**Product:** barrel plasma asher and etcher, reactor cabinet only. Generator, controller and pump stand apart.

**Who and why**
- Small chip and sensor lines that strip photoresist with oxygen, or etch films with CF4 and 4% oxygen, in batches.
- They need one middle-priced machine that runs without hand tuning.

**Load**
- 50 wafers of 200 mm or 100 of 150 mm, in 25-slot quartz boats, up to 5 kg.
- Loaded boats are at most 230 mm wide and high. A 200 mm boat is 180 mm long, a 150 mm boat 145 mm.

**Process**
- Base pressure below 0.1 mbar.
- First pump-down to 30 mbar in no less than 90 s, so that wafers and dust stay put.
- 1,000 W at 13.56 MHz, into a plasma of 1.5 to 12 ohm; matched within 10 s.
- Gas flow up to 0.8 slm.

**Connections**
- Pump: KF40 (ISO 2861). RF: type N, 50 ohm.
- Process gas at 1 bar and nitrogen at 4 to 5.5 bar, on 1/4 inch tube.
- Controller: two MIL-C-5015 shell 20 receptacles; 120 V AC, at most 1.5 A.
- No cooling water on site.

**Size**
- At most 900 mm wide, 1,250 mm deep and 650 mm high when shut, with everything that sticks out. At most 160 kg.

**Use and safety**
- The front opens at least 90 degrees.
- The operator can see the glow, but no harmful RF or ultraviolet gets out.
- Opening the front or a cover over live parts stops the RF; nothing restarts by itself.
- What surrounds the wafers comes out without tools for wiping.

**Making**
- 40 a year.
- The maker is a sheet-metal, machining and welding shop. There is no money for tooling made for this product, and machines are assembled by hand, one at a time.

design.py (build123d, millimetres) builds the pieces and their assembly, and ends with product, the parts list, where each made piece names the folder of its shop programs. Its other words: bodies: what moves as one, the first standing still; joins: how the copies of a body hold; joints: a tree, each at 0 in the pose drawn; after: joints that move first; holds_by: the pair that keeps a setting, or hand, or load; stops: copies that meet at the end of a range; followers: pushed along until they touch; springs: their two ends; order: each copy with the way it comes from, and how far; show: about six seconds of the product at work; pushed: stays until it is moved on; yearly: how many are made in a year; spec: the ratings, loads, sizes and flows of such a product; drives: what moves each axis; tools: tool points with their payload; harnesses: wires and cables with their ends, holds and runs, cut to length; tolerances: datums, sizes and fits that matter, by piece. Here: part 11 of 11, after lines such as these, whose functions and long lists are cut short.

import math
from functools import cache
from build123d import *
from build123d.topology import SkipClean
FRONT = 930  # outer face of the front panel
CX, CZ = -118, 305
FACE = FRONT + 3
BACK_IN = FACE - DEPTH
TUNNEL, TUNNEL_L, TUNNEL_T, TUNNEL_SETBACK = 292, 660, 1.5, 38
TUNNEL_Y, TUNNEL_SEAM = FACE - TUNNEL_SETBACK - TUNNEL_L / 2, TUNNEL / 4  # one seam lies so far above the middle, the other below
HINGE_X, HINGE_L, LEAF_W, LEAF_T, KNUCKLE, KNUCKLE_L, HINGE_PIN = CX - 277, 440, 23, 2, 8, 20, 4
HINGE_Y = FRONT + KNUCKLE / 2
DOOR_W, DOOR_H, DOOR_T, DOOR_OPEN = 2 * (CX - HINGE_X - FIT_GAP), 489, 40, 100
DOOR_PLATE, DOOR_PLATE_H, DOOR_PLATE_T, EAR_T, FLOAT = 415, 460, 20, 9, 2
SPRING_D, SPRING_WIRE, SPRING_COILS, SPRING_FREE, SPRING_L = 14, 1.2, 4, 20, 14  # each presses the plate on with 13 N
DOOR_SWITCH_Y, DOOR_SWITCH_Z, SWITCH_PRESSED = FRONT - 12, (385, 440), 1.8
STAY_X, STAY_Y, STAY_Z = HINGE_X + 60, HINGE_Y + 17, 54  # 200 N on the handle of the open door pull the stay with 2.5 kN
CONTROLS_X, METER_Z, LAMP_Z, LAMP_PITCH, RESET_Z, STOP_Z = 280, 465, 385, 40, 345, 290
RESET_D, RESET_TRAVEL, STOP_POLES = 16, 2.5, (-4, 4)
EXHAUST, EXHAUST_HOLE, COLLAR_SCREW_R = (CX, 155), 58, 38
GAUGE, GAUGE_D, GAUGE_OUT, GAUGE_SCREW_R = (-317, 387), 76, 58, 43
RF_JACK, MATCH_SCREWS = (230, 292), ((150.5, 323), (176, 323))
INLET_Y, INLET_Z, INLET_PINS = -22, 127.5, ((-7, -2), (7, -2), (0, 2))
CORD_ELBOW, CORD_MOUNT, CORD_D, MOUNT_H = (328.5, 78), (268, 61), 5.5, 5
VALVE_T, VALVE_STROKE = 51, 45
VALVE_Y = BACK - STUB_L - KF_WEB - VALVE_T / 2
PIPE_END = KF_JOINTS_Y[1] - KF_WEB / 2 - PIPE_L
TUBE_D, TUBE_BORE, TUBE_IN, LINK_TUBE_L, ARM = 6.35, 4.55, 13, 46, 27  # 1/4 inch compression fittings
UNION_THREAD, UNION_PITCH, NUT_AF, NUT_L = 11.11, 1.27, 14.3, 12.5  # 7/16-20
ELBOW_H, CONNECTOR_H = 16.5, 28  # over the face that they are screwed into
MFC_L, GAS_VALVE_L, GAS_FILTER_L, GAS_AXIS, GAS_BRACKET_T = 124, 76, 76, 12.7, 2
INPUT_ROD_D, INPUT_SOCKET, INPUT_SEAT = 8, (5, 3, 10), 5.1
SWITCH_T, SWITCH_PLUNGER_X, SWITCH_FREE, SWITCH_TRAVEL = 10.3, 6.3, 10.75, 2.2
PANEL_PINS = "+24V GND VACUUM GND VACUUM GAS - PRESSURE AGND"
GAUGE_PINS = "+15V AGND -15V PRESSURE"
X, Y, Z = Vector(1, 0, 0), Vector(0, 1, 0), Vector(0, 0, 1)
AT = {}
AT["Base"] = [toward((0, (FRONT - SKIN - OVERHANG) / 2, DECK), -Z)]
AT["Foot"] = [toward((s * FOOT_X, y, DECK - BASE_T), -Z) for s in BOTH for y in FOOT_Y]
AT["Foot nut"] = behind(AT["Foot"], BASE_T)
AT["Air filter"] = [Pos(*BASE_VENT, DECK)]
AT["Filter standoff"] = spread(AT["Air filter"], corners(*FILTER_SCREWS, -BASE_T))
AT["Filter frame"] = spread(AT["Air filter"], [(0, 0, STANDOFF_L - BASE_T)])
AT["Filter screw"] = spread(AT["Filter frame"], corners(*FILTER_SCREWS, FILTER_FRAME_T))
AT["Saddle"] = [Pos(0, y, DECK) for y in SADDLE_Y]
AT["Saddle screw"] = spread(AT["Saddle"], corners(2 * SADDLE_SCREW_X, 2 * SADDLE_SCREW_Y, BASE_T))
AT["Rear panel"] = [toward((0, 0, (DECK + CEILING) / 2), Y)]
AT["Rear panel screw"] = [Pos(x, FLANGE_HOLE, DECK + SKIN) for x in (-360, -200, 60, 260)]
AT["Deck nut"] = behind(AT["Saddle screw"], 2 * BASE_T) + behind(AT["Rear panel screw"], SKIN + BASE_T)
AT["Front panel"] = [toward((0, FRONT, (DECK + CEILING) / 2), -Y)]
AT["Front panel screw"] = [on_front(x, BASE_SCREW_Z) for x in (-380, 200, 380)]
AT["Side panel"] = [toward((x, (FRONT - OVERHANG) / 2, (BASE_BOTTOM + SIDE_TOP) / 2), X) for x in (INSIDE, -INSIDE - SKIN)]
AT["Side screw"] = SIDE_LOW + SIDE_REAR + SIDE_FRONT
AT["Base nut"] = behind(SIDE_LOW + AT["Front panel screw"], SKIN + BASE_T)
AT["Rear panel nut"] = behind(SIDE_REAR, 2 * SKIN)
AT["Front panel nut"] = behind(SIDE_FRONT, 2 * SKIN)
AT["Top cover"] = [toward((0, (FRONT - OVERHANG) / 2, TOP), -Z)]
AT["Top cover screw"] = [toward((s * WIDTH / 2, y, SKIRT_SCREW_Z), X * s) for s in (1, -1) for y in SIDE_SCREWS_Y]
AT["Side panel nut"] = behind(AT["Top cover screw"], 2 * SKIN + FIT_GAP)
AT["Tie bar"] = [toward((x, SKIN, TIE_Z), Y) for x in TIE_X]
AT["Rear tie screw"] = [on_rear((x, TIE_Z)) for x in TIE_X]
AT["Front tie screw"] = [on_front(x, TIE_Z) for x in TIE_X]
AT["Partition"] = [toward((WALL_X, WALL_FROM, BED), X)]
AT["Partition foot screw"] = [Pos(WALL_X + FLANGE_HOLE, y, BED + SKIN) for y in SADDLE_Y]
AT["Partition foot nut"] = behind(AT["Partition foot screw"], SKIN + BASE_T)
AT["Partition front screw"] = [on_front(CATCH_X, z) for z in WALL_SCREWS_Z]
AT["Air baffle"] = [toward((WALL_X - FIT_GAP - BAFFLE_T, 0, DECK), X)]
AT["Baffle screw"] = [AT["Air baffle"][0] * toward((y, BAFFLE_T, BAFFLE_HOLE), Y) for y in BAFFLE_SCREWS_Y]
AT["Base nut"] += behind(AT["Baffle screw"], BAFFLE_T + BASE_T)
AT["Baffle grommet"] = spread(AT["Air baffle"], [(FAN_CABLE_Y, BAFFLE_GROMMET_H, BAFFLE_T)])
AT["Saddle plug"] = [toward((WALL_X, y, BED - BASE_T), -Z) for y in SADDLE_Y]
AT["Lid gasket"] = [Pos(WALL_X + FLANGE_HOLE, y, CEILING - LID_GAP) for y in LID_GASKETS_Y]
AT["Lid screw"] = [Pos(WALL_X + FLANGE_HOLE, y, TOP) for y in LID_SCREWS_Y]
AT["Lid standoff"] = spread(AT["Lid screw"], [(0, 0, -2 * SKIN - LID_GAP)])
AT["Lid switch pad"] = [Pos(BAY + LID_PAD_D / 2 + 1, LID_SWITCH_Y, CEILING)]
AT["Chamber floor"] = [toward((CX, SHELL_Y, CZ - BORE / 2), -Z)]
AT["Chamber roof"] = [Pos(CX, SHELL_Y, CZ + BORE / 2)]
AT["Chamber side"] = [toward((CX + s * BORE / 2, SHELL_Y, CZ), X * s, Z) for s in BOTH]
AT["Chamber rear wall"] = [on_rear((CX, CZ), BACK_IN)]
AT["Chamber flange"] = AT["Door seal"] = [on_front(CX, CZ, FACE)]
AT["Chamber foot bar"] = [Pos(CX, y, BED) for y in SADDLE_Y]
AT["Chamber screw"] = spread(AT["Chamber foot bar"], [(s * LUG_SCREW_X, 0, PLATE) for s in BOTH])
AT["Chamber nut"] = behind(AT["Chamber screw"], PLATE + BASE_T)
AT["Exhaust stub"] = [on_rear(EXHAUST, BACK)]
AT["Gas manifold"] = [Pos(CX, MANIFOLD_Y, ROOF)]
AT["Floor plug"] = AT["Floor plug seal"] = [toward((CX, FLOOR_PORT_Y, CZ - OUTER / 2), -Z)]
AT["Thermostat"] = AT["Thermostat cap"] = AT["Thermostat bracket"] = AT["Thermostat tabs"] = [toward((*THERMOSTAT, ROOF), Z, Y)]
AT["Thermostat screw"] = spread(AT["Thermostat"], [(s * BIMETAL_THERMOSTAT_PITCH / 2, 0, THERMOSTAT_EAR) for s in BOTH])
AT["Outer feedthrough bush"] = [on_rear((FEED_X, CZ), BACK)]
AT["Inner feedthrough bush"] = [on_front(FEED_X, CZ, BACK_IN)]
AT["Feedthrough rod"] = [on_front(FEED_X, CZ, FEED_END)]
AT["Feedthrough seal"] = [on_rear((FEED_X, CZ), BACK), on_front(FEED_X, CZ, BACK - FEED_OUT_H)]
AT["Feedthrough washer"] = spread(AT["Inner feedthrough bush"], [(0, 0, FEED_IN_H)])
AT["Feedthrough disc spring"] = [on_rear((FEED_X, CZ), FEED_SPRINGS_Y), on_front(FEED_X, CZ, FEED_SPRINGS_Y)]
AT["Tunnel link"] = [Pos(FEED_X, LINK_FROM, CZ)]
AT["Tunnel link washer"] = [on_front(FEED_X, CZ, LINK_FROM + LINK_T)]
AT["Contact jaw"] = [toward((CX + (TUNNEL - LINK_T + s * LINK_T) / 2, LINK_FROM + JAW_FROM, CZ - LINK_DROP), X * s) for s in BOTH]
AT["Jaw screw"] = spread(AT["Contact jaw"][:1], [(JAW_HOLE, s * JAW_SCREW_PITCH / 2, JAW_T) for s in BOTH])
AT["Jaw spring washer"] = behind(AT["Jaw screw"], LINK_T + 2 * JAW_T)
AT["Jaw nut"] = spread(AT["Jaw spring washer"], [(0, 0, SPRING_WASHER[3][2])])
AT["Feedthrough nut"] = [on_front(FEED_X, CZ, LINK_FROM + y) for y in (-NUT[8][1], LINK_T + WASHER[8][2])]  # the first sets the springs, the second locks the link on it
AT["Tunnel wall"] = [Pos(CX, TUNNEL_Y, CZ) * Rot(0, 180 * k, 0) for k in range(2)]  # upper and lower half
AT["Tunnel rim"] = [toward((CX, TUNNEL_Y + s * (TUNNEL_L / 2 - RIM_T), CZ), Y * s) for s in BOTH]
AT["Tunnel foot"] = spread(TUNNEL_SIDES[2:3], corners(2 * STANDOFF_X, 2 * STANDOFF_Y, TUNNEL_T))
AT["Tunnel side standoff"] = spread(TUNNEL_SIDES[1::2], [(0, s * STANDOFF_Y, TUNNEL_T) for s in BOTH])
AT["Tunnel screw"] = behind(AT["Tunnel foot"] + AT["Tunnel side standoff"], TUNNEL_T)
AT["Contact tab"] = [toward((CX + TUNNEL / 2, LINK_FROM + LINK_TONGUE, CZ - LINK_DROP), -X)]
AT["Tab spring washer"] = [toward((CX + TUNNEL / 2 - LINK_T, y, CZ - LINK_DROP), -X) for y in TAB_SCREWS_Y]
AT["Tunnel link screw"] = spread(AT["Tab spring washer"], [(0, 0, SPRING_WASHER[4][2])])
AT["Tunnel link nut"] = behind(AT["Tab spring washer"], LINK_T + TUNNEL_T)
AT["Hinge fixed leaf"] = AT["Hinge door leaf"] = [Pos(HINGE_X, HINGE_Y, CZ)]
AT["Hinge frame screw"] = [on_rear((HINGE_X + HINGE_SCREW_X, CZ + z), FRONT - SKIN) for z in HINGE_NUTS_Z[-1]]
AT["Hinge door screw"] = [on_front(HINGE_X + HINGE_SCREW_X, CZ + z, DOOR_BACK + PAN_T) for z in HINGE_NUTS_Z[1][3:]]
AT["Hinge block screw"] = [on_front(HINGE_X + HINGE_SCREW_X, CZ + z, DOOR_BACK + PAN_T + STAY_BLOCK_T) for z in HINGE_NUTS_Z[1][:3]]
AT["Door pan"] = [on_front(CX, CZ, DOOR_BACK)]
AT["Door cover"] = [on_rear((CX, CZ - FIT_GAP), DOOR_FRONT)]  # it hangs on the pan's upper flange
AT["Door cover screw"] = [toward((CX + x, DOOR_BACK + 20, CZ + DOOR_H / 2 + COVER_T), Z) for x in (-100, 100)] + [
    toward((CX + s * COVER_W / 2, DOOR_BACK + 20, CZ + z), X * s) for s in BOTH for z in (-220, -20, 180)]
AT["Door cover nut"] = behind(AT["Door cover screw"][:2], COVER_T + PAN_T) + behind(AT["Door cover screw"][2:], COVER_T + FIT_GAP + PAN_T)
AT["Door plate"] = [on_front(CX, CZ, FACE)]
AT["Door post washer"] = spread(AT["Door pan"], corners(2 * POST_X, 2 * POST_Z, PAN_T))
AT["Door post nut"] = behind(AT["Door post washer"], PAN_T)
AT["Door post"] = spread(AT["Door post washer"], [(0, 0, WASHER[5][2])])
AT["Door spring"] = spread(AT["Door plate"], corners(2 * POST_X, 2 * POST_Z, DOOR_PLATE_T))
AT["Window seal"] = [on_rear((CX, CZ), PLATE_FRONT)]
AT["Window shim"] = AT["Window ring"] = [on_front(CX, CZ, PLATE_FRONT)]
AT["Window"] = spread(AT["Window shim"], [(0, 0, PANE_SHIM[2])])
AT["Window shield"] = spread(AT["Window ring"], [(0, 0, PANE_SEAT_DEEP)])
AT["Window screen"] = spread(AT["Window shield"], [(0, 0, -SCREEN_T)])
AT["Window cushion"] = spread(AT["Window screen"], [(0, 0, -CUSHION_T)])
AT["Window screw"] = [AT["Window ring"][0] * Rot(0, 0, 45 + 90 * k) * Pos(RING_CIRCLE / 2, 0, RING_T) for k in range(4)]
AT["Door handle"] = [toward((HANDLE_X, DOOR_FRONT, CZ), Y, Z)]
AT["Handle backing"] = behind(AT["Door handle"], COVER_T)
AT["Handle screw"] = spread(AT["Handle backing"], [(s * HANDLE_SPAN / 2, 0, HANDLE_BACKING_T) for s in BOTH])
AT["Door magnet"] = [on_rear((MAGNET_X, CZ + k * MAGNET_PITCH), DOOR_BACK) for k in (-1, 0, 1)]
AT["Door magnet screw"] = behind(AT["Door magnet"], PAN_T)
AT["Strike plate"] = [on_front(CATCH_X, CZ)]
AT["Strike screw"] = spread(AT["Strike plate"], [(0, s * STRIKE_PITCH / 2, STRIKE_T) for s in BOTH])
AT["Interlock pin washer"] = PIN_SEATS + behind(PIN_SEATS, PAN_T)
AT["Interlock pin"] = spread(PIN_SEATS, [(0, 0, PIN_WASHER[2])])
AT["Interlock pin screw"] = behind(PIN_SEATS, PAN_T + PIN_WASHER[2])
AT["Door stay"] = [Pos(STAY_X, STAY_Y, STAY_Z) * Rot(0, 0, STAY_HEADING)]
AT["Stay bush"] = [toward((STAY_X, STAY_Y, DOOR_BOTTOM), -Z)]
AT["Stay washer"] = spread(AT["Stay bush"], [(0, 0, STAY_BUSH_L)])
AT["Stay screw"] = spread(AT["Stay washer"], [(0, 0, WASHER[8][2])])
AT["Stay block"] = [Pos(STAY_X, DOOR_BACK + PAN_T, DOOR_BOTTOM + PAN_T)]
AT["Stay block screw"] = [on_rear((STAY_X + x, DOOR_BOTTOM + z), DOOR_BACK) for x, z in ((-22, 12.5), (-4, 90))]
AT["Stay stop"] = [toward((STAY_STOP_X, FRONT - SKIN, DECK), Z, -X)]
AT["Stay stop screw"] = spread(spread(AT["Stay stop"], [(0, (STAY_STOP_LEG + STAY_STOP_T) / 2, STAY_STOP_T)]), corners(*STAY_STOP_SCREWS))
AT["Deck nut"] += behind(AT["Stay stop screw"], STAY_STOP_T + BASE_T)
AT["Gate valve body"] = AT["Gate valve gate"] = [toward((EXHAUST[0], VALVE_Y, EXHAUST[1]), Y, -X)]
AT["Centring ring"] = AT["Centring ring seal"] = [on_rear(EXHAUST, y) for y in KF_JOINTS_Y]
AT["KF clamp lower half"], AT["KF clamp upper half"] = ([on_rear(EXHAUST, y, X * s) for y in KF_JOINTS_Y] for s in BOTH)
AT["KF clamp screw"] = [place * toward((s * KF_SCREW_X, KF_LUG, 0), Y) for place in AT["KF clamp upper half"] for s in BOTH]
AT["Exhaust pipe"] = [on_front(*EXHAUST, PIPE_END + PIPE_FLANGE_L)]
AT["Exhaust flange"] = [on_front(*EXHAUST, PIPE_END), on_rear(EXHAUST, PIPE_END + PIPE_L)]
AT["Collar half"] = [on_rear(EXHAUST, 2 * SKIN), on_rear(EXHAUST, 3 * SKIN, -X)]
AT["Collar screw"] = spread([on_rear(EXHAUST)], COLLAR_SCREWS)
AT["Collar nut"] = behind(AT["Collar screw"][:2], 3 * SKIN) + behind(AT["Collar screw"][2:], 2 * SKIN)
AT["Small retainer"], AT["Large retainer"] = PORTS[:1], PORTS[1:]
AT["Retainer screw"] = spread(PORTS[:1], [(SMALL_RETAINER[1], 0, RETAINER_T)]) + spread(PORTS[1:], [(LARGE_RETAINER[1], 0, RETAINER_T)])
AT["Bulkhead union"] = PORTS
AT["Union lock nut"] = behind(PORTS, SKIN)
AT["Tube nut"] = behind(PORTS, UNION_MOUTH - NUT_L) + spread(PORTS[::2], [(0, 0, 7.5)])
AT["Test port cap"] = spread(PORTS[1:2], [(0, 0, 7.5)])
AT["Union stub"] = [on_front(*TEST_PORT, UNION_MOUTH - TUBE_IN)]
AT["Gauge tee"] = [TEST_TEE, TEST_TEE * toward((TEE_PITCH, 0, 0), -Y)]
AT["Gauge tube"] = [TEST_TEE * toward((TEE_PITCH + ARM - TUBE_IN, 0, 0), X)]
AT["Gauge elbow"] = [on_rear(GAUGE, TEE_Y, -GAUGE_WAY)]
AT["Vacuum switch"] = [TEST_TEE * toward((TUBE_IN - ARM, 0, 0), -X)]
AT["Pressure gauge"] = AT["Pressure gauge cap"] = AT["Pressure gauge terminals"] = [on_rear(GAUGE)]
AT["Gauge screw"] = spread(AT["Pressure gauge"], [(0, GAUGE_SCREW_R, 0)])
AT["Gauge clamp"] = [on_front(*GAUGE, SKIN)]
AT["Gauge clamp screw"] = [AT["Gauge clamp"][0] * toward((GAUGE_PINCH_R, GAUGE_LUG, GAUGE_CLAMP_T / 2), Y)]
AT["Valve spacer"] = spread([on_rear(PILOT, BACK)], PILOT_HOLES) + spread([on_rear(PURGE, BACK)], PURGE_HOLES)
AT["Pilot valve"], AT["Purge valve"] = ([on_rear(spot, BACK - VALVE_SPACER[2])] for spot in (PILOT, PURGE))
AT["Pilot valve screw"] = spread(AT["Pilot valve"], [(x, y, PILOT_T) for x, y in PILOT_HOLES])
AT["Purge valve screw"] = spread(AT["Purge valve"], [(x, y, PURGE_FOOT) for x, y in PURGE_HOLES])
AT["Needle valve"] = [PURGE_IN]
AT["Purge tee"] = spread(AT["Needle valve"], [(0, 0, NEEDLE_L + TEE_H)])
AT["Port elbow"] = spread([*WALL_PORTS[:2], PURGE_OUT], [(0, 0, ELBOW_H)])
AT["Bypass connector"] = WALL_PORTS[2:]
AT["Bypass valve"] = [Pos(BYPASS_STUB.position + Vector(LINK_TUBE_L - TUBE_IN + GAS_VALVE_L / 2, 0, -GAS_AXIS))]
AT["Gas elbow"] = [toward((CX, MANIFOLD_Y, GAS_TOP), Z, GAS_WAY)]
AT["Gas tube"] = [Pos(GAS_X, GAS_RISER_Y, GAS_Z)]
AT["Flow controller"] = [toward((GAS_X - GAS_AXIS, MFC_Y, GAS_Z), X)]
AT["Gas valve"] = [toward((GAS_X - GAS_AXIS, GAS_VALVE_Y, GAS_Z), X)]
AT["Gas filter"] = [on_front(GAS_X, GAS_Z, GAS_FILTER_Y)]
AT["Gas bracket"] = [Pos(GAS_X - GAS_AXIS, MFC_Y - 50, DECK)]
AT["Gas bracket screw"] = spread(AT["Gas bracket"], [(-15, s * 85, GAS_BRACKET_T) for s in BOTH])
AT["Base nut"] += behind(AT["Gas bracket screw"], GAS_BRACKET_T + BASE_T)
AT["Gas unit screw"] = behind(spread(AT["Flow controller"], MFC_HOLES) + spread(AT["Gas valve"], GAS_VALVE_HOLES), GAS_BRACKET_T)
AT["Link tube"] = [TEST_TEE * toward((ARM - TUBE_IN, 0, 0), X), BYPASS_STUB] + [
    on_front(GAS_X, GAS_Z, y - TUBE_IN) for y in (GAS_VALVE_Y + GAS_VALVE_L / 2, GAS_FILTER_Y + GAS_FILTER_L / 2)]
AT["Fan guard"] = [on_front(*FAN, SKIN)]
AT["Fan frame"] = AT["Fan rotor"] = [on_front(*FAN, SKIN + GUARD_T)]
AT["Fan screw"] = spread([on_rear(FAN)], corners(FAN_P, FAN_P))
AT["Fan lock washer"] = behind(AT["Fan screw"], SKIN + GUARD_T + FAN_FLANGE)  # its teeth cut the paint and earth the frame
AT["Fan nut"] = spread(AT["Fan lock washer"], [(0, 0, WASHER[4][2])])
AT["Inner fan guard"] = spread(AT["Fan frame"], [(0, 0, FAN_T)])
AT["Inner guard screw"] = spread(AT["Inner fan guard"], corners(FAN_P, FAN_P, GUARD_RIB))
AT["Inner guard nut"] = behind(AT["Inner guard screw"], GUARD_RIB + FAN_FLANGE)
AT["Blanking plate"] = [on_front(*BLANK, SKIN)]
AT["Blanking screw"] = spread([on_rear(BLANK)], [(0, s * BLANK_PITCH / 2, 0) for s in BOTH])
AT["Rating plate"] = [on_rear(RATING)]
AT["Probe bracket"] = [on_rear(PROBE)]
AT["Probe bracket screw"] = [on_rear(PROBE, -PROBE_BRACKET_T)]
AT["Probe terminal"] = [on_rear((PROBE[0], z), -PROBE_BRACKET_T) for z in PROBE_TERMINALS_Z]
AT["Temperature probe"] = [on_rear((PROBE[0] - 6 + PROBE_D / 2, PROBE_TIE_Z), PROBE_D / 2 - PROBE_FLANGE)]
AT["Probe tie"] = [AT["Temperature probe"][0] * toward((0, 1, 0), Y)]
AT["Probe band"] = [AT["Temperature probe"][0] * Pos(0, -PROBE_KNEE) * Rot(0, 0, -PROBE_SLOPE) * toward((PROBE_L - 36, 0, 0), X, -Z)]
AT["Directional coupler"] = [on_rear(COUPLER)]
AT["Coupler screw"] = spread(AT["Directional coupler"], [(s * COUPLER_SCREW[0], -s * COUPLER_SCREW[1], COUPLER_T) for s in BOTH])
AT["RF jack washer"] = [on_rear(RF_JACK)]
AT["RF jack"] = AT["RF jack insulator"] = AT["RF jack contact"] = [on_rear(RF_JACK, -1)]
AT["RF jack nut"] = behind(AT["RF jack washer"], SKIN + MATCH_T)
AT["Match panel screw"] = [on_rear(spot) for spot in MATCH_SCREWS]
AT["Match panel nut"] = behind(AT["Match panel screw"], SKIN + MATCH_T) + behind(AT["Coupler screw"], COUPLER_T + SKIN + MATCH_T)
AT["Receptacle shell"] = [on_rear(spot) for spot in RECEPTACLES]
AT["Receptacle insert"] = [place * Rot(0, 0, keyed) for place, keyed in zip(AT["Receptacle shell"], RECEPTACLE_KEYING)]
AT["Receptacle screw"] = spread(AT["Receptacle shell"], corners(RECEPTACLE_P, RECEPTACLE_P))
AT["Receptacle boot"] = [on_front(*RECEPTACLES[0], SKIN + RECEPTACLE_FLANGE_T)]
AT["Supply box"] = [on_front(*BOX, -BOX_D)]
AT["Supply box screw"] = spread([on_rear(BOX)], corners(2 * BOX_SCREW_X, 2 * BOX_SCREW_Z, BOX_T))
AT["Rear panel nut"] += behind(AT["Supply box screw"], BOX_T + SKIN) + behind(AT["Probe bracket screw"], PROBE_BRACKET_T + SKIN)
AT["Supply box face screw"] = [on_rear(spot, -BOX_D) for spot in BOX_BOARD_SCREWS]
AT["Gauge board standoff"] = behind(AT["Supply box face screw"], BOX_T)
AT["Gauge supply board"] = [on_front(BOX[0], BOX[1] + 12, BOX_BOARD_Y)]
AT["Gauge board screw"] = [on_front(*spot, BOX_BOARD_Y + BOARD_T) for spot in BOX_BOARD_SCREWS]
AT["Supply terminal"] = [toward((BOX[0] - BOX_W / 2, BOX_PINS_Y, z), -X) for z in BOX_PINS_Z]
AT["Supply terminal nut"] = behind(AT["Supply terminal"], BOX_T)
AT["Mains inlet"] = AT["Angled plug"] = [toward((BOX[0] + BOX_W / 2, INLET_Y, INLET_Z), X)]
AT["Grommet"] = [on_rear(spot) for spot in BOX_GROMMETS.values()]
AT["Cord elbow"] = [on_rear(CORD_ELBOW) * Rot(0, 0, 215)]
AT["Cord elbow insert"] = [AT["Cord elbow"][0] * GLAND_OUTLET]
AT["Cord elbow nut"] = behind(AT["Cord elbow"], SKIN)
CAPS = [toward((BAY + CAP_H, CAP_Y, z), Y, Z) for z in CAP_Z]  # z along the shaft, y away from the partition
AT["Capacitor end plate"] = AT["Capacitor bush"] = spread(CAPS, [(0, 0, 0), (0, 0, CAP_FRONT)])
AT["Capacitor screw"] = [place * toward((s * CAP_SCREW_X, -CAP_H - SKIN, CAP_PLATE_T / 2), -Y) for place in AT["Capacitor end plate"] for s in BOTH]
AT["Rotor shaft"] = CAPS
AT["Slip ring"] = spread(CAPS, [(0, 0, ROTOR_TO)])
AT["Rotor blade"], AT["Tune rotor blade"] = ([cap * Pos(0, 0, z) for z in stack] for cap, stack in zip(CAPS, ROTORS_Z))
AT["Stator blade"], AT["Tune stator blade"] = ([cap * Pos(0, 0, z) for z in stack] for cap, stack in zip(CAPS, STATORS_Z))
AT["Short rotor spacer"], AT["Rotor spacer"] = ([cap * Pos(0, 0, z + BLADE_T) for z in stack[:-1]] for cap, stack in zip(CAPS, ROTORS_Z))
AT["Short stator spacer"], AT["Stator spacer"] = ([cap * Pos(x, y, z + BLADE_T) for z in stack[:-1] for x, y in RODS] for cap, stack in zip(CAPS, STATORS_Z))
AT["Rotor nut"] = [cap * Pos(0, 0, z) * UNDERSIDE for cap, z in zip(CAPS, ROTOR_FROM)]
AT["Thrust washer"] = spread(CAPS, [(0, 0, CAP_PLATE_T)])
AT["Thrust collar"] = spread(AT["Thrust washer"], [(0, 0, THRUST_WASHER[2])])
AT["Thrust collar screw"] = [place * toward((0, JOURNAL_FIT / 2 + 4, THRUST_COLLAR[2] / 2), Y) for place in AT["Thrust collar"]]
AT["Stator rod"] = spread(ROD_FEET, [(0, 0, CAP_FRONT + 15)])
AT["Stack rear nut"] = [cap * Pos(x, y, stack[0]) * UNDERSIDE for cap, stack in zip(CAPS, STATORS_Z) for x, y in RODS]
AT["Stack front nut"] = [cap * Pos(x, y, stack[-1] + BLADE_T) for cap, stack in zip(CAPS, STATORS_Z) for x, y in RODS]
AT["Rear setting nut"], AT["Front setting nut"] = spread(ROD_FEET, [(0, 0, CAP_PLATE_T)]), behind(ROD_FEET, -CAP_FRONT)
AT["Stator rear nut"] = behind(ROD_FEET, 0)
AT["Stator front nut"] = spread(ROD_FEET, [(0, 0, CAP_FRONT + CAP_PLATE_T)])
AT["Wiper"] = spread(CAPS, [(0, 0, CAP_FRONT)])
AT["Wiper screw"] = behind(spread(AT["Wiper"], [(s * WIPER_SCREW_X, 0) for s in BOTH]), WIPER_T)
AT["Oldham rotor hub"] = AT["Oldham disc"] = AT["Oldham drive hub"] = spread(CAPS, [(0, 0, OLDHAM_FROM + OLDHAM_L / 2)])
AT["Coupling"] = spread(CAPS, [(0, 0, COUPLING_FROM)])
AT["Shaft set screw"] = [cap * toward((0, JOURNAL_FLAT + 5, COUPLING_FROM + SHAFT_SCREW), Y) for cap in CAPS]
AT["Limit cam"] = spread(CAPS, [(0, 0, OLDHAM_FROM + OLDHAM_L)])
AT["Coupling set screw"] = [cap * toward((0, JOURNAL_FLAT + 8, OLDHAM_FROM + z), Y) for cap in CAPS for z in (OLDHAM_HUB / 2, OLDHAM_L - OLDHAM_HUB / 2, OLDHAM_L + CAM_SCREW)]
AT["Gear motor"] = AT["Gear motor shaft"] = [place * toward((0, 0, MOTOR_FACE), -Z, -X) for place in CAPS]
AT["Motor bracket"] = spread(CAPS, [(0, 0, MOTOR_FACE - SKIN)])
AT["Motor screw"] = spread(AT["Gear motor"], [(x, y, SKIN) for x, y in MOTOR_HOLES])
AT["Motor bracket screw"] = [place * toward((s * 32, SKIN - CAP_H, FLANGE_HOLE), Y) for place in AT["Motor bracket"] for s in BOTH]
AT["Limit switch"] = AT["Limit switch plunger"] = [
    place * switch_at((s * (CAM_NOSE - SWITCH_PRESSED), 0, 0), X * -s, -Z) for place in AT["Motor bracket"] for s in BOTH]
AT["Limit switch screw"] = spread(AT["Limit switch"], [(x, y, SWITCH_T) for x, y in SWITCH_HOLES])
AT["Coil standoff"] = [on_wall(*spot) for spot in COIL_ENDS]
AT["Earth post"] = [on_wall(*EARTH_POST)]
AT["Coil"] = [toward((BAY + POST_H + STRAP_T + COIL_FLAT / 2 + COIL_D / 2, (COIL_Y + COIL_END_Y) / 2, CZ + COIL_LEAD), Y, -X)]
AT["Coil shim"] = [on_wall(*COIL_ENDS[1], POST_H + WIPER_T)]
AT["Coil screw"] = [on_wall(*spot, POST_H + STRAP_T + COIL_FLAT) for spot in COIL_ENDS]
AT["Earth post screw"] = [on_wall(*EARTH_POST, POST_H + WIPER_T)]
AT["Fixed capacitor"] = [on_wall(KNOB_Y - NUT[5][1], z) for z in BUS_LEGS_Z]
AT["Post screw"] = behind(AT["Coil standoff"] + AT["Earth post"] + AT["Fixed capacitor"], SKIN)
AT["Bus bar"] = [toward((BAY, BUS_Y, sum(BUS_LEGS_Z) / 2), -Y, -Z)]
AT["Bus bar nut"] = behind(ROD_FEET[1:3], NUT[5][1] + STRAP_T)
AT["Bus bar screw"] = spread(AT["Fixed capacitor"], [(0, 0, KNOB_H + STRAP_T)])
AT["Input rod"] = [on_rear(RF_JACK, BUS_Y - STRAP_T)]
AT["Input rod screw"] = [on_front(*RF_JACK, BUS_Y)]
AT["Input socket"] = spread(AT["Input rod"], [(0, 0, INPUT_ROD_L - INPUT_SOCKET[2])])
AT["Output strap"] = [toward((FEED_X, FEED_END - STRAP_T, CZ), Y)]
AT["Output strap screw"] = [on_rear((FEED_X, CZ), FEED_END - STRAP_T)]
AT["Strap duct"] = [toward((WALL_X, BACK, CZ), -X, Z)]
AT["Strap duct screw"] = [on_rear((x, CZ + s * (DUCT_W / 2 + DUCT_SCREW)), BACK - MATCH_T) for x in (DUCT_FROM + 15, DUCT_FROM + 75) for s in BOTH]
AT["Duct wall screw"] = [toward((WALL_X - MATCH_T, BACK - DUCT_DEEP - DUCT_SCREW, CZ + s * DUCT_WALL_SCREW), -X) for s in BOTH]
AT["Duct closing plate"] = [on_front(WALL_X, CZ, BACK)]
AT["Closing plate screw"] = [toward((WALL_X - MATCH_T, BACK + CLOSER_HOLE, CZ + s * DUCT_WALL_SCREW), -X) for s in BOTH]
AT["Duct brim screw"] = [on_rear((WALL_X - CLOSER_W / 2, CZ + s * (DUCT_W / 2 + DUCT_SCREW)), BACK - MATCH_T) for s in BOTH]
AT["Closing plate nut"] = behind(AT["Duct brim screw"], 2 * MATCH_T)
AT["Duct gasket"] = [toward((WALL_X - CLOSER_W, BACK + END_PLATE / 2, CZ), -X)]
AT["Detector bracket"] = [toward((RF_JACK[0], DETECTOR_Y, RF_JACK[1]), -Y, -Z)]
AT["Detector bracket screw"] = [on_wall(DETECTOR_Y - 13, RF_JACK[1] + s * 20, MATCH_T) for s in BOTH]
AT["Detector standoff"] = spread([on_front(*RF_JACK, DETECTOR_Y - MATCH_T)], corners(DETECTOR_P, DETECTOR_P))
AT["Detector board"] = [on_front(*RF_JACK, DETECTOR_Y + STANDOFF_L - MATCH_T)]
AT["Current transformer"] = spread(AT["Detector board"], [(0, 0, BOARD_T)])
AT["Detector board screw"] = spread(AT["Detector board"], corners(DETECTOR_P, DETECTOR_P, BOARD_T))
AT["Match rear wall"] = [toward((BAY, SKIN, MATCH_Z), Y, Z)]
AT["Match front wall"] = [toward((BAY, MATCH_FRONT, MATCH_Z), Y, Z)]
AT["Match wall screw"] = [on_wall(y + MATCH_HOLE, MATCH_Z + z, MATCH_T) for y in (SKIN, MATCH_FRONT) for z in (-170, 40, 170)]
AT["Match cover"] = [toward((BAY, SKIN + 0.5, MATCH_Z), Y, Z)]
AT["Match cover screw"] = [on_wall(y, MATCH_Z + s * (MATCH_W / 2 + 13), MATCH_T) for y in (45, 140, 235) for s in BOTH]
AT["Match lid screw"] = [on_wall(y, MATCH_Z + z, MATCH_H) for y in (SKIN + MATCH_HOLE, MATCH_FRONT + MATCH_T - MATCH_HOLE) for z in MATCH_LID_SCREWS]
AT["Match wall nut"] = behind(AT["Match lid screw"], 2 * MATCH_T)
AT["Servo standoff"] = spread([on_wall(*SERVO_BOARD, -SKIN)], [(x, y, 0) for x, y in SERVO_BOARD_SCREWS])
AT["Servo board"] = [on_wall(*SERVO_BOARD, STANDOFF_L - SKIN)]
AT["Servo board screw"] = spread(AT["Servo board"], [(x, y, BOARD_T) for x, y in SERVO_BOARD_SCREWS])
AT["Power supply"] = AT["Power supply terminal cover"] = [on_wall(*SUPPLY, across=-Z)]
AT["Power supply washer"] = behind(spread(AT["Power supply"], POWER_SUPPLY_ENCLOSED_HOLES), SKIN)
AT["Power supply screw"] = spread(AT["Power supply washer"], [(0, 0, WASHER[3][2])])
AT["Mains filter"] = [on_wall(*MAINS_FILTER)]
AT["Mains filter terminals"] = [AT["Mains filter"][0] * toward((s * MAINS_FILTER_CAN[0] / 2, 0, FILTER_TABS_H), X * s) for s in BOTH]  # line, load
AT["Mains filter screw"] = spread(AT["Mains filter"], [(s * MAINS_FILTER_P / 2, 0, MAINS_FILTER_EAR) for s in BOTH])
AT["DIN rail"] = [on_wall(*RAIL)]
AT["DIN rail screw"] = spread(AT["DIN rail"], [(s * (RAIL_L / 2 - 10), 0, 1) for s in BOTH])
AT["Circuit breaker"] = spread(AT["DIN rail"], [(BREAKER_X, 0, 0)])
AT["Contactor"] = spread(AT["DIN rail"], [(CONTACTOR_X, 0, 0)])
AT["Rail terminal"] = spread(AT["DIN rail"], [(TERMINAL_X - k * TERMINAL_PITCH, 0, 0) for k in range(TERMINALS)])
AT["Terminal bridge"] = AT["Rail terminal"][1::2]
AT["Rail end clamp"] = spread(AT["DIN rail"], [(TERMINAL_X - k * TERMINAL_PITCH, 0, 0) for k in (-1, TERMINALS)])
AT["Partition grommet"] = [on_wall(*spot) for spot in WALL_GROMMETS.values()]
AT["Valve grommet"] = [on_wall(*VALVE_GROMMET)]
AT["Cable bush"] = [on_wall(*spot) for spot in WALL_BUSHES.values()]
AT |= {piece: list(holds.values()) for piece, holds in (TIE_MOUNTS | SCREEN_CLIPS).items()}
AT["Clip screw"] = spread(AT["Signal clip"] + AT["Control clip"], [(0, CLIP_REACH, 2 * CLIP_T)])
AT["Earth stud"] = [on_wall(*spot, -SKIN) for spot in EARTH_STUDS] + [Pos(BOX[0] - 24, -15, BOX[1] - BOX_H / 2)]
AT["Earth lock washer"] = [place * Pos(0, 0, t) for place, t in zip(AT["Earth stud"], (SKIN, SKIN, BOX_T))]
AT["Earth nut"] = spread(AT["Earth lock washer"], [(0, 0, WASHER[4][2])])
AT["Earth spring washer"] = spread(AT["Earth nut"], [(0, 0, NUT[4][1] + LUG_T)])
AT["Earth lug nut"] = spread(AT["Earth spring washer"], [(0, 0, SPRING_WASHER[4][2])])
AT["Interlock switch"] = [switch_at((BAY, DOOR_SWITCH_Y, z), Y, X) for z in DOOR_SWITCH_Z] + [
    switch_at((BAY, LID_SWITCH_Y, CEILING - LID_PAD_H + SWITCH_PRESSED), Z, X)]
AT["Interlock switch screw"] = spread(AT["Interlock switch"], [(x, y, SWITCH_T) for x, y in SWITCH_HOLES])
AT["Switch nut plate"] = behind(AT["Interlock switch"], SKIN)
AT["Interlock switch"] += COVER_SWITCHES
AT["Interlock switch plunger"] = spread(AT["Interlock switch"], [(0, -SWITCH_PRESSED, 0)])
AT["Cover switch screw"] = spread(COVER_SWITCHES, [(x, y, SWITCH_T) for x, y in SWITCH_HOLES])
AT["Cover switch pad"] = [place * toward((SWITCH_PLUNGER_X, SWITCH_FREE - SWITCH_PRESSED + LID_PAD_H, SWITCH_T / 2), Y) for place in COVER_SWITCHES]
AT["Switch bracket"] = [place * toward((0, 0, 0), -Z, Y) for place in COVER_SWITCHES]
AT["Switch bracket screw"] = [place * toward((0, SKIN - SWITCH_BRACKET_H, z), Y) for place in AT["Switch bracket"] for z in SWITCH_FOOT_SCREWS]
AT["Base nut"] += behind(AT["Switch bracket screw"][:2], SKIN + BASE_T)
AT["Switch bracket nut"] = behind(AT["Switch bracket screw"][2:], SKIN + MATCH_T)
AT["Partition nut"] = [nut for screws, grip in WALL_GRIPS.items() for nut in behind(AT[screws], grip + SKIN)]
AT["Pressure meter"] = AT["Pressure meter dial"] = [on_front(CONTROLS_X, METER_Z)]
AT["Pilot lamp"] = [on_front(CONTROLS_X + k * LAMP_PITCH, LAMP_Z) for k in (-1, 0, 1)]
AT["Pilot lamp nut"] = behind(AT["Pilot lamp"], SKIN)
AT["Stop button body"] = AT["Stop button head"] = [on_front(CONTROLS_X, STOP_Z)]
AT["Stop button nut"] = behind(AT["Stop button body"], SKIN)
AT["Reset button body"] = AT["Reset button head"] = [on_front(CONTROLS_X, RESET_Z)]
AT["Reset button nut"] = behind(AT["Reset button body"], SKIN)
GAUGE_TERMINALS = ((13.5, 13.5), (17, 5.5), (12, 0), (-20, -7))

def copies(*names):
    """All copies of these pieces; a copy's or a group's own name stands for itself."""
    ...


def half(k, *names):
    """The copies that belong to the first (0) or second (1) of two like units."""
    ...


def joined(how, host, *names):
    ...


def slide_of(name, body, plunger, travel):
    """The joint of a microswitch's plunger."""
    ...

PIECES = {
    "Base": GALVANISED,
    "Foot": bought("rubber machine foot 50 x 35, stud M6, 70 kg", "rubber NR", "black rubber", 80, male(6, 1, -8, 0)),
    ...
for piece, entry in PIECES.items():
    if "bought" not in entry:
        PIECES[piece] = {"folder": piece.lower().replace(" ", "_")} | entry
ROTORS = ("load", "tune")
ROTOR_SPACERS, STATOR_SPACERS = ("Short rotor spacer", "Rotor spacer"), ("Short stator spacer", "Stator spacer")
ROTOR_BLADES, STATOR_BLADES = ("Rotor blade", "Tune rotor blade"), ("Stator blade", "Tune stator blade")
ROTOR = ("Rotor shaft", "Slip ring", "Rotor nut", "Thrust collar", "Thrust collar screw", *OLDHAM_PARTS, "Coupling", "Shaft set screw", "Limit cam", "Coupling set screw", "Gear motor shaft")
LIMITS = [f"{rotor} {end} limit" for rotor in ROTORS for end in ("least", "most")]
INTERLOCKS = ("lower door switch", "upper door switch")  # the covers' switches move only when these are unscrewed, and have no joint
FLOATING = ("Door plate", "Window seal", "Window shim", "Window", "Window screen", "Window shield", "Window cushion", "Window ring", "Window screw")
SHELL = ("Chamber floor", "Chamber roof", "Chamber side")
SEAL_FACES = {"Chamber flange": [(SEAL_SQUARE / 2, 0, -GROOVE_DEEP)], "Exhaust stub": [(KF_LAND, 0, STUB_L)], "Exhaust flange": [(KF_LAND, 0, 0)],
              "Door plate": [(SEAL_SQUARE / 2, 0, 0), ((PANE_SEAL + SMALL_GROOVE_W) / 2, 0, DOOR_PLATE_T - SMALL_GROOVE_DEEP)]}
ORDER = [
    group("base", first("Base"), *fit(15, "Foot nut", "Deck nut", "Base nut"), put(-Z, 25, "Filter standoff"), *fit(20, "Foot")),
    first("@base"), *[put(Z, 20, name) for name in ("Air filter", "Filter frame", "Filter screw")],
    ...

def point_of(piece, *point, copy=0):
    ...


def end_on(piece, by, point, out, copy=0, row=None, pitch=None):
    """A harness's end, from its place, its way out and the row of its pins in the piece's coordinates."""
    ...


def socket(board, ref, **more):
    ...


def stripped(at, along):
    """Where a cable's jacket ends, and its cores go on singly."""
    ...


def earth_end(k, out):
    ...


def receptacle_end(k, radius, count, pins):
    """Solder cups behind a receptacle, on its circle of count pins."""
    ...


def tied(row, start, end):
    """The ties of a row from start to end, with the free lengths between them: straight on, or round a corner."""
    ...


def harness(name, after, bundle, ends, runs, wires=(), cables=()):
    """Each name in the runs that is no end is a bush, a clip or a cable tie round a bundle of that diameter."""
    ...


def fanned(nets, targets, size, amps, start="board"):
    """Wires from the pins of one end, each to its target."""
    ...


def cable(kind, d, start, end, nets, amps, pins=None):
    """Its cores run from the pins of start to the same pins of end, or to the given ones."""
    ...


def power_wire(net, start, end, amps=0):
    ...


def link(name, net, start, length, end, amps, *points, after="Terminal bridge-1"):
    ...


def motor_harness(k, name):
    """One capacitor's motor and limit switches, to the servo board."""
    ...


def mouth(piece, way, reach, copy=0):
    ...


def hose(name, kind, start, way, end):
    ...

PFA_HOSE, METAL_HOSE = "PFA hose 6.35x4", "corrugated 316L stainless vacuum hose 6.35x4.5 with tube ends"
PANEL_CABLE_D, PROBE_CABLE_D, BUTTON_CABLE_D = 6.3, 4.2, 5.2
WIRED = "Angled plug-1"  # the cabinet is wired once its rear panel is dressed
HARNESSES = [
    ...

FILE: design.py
    harness("Front panel", WIRED, PANEL_CABLE_D,
            {"board": socket("Servo", "J8"), "jacket": stripped(point_of("Front tie mount", 25, 0, MOUNT_H + PANEL_CABLE_D / 2), X),
             **{f"lamp {k + 1}": end_on("Pilot lamp", "solder", (0, 0, -31), -Z, k, X, 5) for k in range(3)},
             "meter": end_on("Pressure meter", "solder", (0, 0, -48), -Z, row=X, pitch=20)},
            [["board", 130, *tied("panel", 1, 3), 147, [165, 870, 450], "lamps", 25, "jacket", 115, "meter"], ["jacket", 55, "lamp 1"], ["jacket", 85, "lamp 2"], ["jacket", 120, "lamp 3"]],
            fanned(PANEL_PINS, [f"{end}.{pin}" for end in ("lamp 1", "lamp 2", "lamp 3", "meter") for pin in (1, 2)], "0.25 mm2", 0.02, "jacket"),
            [cable("8x0.25 grey cable", PANEL_CABLE_D, "board", "jacket", PANEL_PINS, 0.02)]),
    harness("Voltage tap", "Input rod screw-1", 0, {"board": socket("Detector", "J2"), "rod": end_on("Input rod", "solder", (0, INPUT_ROD_D / 2, 18), Y)},
            [["board", 33, "rod"]], [["RF_LINE", "board.1", "rod.1", "AWG24 PTFE white", 0.1]]),
    harness("Probe", WIRED, PROBE_CABLE_D,
            {"plus": end_on("Probe terminal", "solder", (0, 0, -10), -Z), "minus": end_on("Probe terminal", "solder", (0, 0, -10), -Z, 1),
             "jacket": stripped([-353, 14, 255], Z), "receptacle": receptacle_end(1, 4.2, 5, (1, 2))},
            [["plus", 65, "jacket"], ["minus", 44, "jacket", 26, *tied("probe", 1, 7), 150, "receptacle"]],
            [["TC_PLUS", "plus.1", "jacket.1", "0.25 mm2 yellow", 0], ["TC_MINUS", "minus.1", "jacket.2", "0.25 mm2 red", 0]],
            [cable("2x0.25 yellow type K extension cable", PROBE_CABLE_D, "jacket", "receptacle", "TC_PLUS TC_MINUS", 0)]),
    harness("Supply box mains", "Supply terminal nut-1", 0,
            {"board": socket("Gauge supply", "J1"), "inlet": end_on("Mains inlet", "solder", (0, INLET_PINS[0][1], -25), -Z, row=X, pitch=14)},
            [["inlet", 33, "board"]], [power_wire("L", "inlet.1", "board.3", 0.1), power_wire("N", "inlet.2", "board.1", 0.1)]),
    link("Supply box earth", "PE", end_on("Mains inlet", "solder", (*INLET_PINS[2], -25), -Z), 55, earth_end(2, X), 0, [160, -10, 126], after="Supply terminal nut-1"),
    harness("Supply box outputs", "Supply terminal nut-1", 0,
            {"board": socket("Gauge supply", "J3"), **{f"pin {k + 1}": end_on("Supply terminal", "solder", (0, 0, -10), -Z, k) for k in range(4)}},
            [["board", 32, "pin 1"], ["board", 27, "pin 2"], ["board", 27, "pin 3"], ["board", 32, "pin 4"]],
            fanned(GAUGE_PINS, [f"pin {k + 1}.1" for k in range(4)], "AWG24", 0.1)),
    {"name": "Gauge recorder lead",
     "ends": {"gauge": end_on("Pressure gauge terminals", "fork", (*GAUGE_TERMINALS[2], GAUGE_OUT), Vector(0.45, -0.85, 0.25), row=Z),
              "recorder": {"by": "open", "at": point_of("Pressure gauge", 72, -36, 74), "out": [-0.9, 0.15, -0.4]}},
     "runs": [{"via": ["gauge", 80, *[point_of("Pressure gauge", *point) for point in ((21, -25, 63), (30, -39, 66), (47, -44, 70))], "recorder"], "dressed": True}],
     "wires": [["PRESSURE", "gauge.1", "recorder.1", "AWG22 white", 0.01]]},
    *[motor_harness(k, rotor) for k, rotor in enumerate(ROTORS)],
    hose("Gas hose", PFA_HOSE, mouth("Tube nut", Z, NUT_L), (220, *tied("hose", 1, 4), 280, "gas saddle", 120), mouth("Gas filter", -Z, GAS_FILTER_L / 2)),
    hose("Nitrogen hose", PFA_HOSE, mouth("Tube nut", Z, NUT_L, 2), (165,), mouth("Purge tee", Z, ARM)),
    hose("Pilot supply hose", PFA_HOSE, mouth("Purge tee", X, ARM), (250,), end_on("Pilot valve", "fitting", (-8, -31, 9), -Y)),
    hose("Cylinder hose", PFA_HOSE, end_on("Pilot valve", "fitting", (0, 31, 9), Y), (220, point_of("Pilot valve", 15, 75, 35)), end_on("Gate valve body", "fitting", (96, 41, 0), Y)),
    hose("Gauge hose", METAL_HOSE, mouth("Gauge tee", Z, ARM, 1), (200,), mouth("Port elbow", X, ARM)),
    hose("Purge hose", METAL_HOSE, mouth("Port elbow", X, ARM, 2), (140,), mouth("Port elbow", X, ARM, 1)),
    hose("Bypass hose", METAL_HOSE, mouth("Bypass connector", Z, CONNECTOR_H), (130,), end_on("Bypass valve", "fitting", (GAS_VALVE_L / 2, 0, GAS_AXIS), X)),
]

product = {
    "name": "Barrel plasma asher and etcher",
    "yearly": 40,
    "pieces": PIECES,
    "bodies": {
        "frame": [],
        "door": copies("Hinge door leaf", "Hinge door screw", "Hinge block screw", "Door pan", "Door cover", "Door cover screw", "Door cover nut", "Door post nut", "Door post washer", "Door post", "Door spring",
                       "Door handle", "Handle backing", "Handle screw", "Door magnet", "Door magnet screw", "Interlock pin", "Interlock pin washer", "Interlock pin screw",
                       "Stay bush", "Stay washer", "Stay screw", "Stay block", "Stay block screw"),
        "door plate": copies(*FLOATING),
        "stay": ["Door stay-1"],
        "gate": ["Gate valve gate-1"],
        "fan": ["Fan rotor-1"],
        "stop button": ["Stop button head-1"],
        "reset button": ["Reset button head-1"],
        **{f"{rotor} rotor": half(k, *ROTOR) + copies(ROTOR_BLADES[k]) + copies(ROTOR_SPACERS[k]) for k, rotor in enumerate(ROTORS)},
        **{name: [copy] for name, copy in zip(LIMITS, copies("Limit switch plunger"))},
        **{name: [copy] for name, copy in zip(INTERLOCKS, copies("Interlock switch plunger"))},
    },
    "joins": [
        *joined("press", "Base-1", "Foot nut", "Deck nut", "Base nut", "Filter standoff"),
        *[join for k in (0, 1) for join in joined("press", f"Saddle-{k + 1}", *half(k, "Chamber nut", "Partition foot nut"))],
        *[join for k in (0, 1) for join in joined("press", f"Side panel-{k + 1}", *half(k, "Side panel nut"))],
        *joined("press", "Rear panel-1", "Rear panel nut"), *joined("press", "Front panel-1", "Front panel nut"),
        *joined("press", "Partition-1", "Partition nut", "Lid standoff", "Servo standoff", "Earth stud-1", "Earth stud-2"), ["Earth stud-3", "Supply box-1", "press"], *joined("press", "Detector bracket-1", "Detector standoff"),
        *joined("press", "Match rear wall-1", *half(0, "Match wall nut"), "Match panel nut"), *joined("press", "Match front wall-1", *half(1, "Match wall nut"), "Switch bracket nut"),
        *joined("press", "Door pan-1", "Door cover nut", "Door post nut"), *joined("press", "Tunnel wall-1", "Tunnel link nut"),
        *joined("rests", "Chamber floor-1", "Tunnel foot"),
        *[[bush, plate, "press"] for bush, plate in zip(copies("Capacitor bush"), copies("Capacitor end plate"))],
        *joined("press", "Duct closing plate-1", "Closing plate nut"), ["Duct gasket-1", "Duct closing plate-1", "glue"],
        ["Door seal-1", "Chamber flange-1", "snap"],
        # TIG welds: the walls vacuum-tight from the inside and stitched in the bevels outside; manifold, stubs and pipe tight from the outside; foot bars stitched
        *joined("weld", "Chamber floor-1", "Chamber side", "Chamber foot bar"),
        *joined("weld", "Chamber roof-1", "Chamber side", "Gas manifold"),
        *joined("weld", "Chamber rear wall-1", *SHELL, "Exhaust stub"), *joined("weld", "Chamber flange-1", *SHELL),
        *joined("weld", "Exhaust pipe-1", "Exhaust flange", "Link tube-2"),
        # silver brazed by torch
        *[[ring, shaft, "solder"] for ring, shaft in zip(copies("Slip ring"), copies("Rotor shaft"))],
        # TIG stitches
        ["Tunnel wall-1", "Tunnel wall-2", "weld"],
        *[join for rim in copies("Tunnel rim") for join in joined("weld", rim, "Tunnel wall")],
        # the ferrules of the compression fittings are swaged onto the tubes, and their nuts can be undone
        *joined("crimp", "Union stub-1", "Bulkhead union-2", "Gauge tee-1"), *joined("crimp", "Link tube-1", "Gauge tee"), ["Link tube-2", "Bypass valve-1", "crimp"],
        *joined("crimp", "Gas tube-1", "Gas elbow", "Flow controller"),
        *joined("crimp", "Link tube-3", "Flow controller", "Gas valve"), *joined("crimp", "Link tube-4", "Gas valve", "Gas filter"),
        *joined("crimp", "Gauge tube-1", "Gauge tee-2", "Gauge elbow"), ["Vacuum switch-1", "Gauge tee-1", "crimp"], ["Pressure gauge-1", "Gauge elbow-1", "crimp"],
        ["Pressure gauge-1", "Gauge clamp-1", "clamp"],
        *[join for k, pipe in enumerate(("Exhaust stub", "Exhaust flange-2")) for clamp in half(k, "KF clamp lower half", "KF clamp upper half")
          for join in joined("clamp", clamp, pipe, "Gate valve body")],
        *joined("clamp", "DIN rail-1", "Circuit breaker", "Contactor", "Rail terminal", "Rail end clamp"),
        *[[f"Terminal bridge-{k // 2 + 1}", terminal, "press"] for k, terminal in enumerate(copies("Rail terminal"))],  # plugged into sprung contacts
        *joined("glue", "Rear panel-1", "Rating plate", "Cord mount", "Rear tie mount"),
        *joined("glue", "Front panel-1", "Front tie mount"), *joined("glue", "Match cover-1", "Cover tie mount", "Cover switch pad-2"),
        ["Cover switch pad-1", "Side panel-1", "glue"], ["Receptacle boot-1", "Receptacle shell-1", "glue"],
        *joined("snap", "Partition-1", "Partition grommet", "Valve grommet", "Cable bush"), *joined("snap", "Rear panel-1", "Grommet"), ["Baffle grommet-1", "Air baffle-1", "snap"],
        *joined("glue", "Base-1", "Base tie mount"), ["Bracket tie mount-1", "Gas bracket-1", "glue"],
        *joined("glue", "Saddle-1", "Saddle plug-1", *copies("Saddle tie mount")[:-1]), *joined("glue", "Saddle-2", "Saddle plug-2", copies("Saddle tie mount")[-1]),
        *joined("glue", "Partition-1", "Wall tie mount", "Wall back tie mount", "Lid gasket"),
        *joined("tie", "Temperature probe-1", "Probe tie", "Probe band"), ["Probe tie-1", "Probe bracket-1", "tie"],
        ["Mains inlet-1", "Supply box-1", "snap"], ["Pressure meter-1", "Front panel-1", "snap"],
        ["Angled plug-1", "Mains inlet-1", "press"],  # held by its sprung contacts, and pulled out by hand
        *joined("press", "Pressure gauge cap-1", "Pressure gauge", "Pressure gauge terminals"), ["Input socket-1", "Input rod-1", "solder"],
        ["Current transformer-1", "Detector board-1", "glue"], ["Lid switch pad-1", "Top cover-1", "glue"],
    ],

    "joints": [
        # the magnets keep the door shut; once off them it swings freely
        {"name": "door", "type": "hinge", "on": "frame", "moves": "door", "at": [HINGE_X, HINGE_Y, CZ], "axis": [0, 0, 1], "range": [0, DOOR_OPEN], "holds_by": "hand"},
        # the plate floats at any angle of the door, and the seal pushes it back as the door shuts
        {"name": "door float", "type": "slide", "on": "door", "moves": "door plate", "at": [CX, FACE, CZ], "axis": [0, 1, 0], "range": [-FLOAT, FLOAT], "after": {"door": 90}},
        {"name": "stay", "type": "hinge", "on": "door", "moves": "stay", "at": [STAY_X, STAY_Y, STAY_Z], "axis": [0, 0, 1], "range": [-35, 9]},
        # the rotors' whole half turn; the limit switches cut the motors about 13 degrees before each end
        *[{"name": f"{rotor} capacitor", "type": "hinge", "on": "frame", "moves": f"{rotor} rotor", "at": place.position, "axis": [0, 1, 0], "range": [-90, 90]}
          for rotor, place in zip(ROTORS, CAPS)],
        {"name": "vacuum valve", "type": "slide", "on": "frame", "moves": "gate", "at": [EXHAUST[0], VALVE_Y, EXHAUST[1]], "axis": [-1, 0, 0], "range": [0, VALVE_STROKE]},
        {"name": "fan", "type": "hinge", "on": "frame", "moves": "fan", "at": AT["Fan rotor"][0].position, "axis": [0, 1, 0]},
        {"name": "stop button", "type": "slide", "on": "frame", "moves": "stop button", "at": [CONTROLS_X, FRONT, STOP_Z], "axis": [0, -1, 0], "range": [0, 5]},
        {"name": "reset button", "type": "slide", "on": "frame", "moves": "reset button", "at": [CONTROLS_X, FRONT, RESET_Z], "axis": [0, -1, 0], "range": [0, RESET_TRAVEL]},
        *[slide_of(name, name, place, [0, SWITCH_TRAVEL]) for name, place in zip(LIMITS, AT["Limit switch plunger"])],
        *[slide_of(name, name, place, [-SWITCH_PRESSED, SWITCH_TRAVEL - SWITCH_PRESSED]) for name, place in zip(INTERLOCKS, AT["Interlock switch plunger"])],
    ],
    "stops": [
        {"joint": "door", "at": 0, "between": ["Door magnet-1", "Strike plate-1"]},
        {"joint": "door", "at": DOOR_OPEN, "between": ["Door stay-1", "Stay stop-1"]},
        {"joint": "door float", "at": -FLOAT, "between": ["Door plate-1", "Door post washer-1"]},
        {"joint": "door float", "at": FLOAT, "between": ["Door plate-1", "Door post-1"]},
        *[{"joint": "vacuum valve", "at": end, "between": ["Gate valve gate-1", "Gate valve body-1"]} for end in (0, VALVE_STROKE)],
    ],
    "followers": [
        {"joint": "stay", "between": ["Door stay-1", "Stay stop-1"], "pushed": True},
        *[{"joint": name, "between": [f"Limit switch plunger-{k + 1}", f"Limit cam-{k // 2 + 1}"], "toward": -1} for k, name in enumerate(LIMITS)],
        *[{"joint": name, "between": [f"Interlock switch plunger-{k + 1}", f"Interlock pin-{k + 1}"], "toward": -1} for k, name in enumerate(INTERLOCKS)],
    ],
    "springs": [{"copy": copy, "from": ["door plate", place.position], "to": ["door", place.position + Y * SPRING_L]} for copy, place in zip(copies("Door spring"), AT["Door spring"])],
    "drives": [
        *[{"joint": f"{rotor} capacitor", "by": half(k, "Gear motor", "Gear motor shaft"), "rated": 1, "peak": 2, "speed": 60, "brake": False} for k, rotor in enumerate(ROTORS)],
        # 4 bar on a piston of 40 with a rod of 8, less 180 N of closing spring
        {"joint": "vacuum valve", "by": ["Gate valve body-1", "Gate valve gate-1"], "rated": 300, "peak": 480, "speed": 45, "brake": False},
        {"joint": "fan", "by": ["Fan frame-1", "Fan rotor-1"], "rated": 0.012, "peak": 0.015, "speed": 18600, "brake": False},
    ],
    "tools": [{"on": "Tunnel wall-2", "at": [CX, TUNNEL_Y, CZ - TUNNEL / 2], "payload_kg": 5}],  # two quartz boats with 50 wafers of 200
    "tolerances": {  # the faces that the vacuum seals lie on
        piece: {"general": "ISO 2768-mK", "features": [{"at": list(point), "place": 0.05, "ra": 0.8} for point in points]} for piece, points in SEAL_FACES.items()},
    "order": ORDER,
    "harnesses": HARNESSES,
    "show": [
        {"move": {"door": DOOR_OPEN}, "seconds": 1.5},
        {"move": {"door": 0}, "seconds": 1.5},
        {"move": {"reset button": RESET_TRAVEL}, "seconds": 0.2},
        {"move": {"reset button": 0}, "seconds": 0.2},
        {"move": {"vacuum valve": VALVE_STROKE, "fan": 360}, "seconds": 0.8},
        {"move": {"load capacitor": -70, "tune capacitor": 65, "fan": 1080}, "seconds": 1.2},
        {"move": {"load capacitor": 25, "tune capacitor": -30, "fan": 1800}, "seconds": 1.6},
        {"move": {"vacuum valve": 0, "fan": 2160}, "seconds": 0.8},
    ],
    "spec": {
        "size": [813, 1092, None],
        "grams": 135000,
        "volts": 120, "watts": 1000,  # control supply; RF power at 13.56 MHz
        "mates": [["Exhaust flange-1", "KF40 flange", [EXHAUST[0], PIPE_END, EXHAUST[1]], [0, -1, 0]], ["RF jack-1", "N jack", [RF_JACK[0], -20, RF_JACK[1]], [0, -1, 0]]],
        "vacuum": copies(*SHELL, "Chamber rear wall", "Chamber flange", "Door plate", "Window", "Exhaust stub", "Exhaust pipe", "Exhaust flange"),
        "flows": [{"of": "air", "bar": 1, "in": [EXHAUST[0], BACK_IN - 5, EXHAUST[1]], "out": [EXHAUST[0], PIPE_END + 5, EXHAUST[1]],
                   "open": {"vacuum valve": VALVE_STROKE}, "shut": {"vacuum valve": 0}, "bore": 30}],
        "mbar": 0.04, "meets": ["O2 plasma", "CF4"], "wafer": 200, "range_c": [20, 170],
        "wetted": copies("Gas tube", "Link tube", "Gas manifold", "Tunnel wall", "Tunnel rim", "Tunnel link", "Contact tab", "Contact jaw", "Door seal"),
    },
}
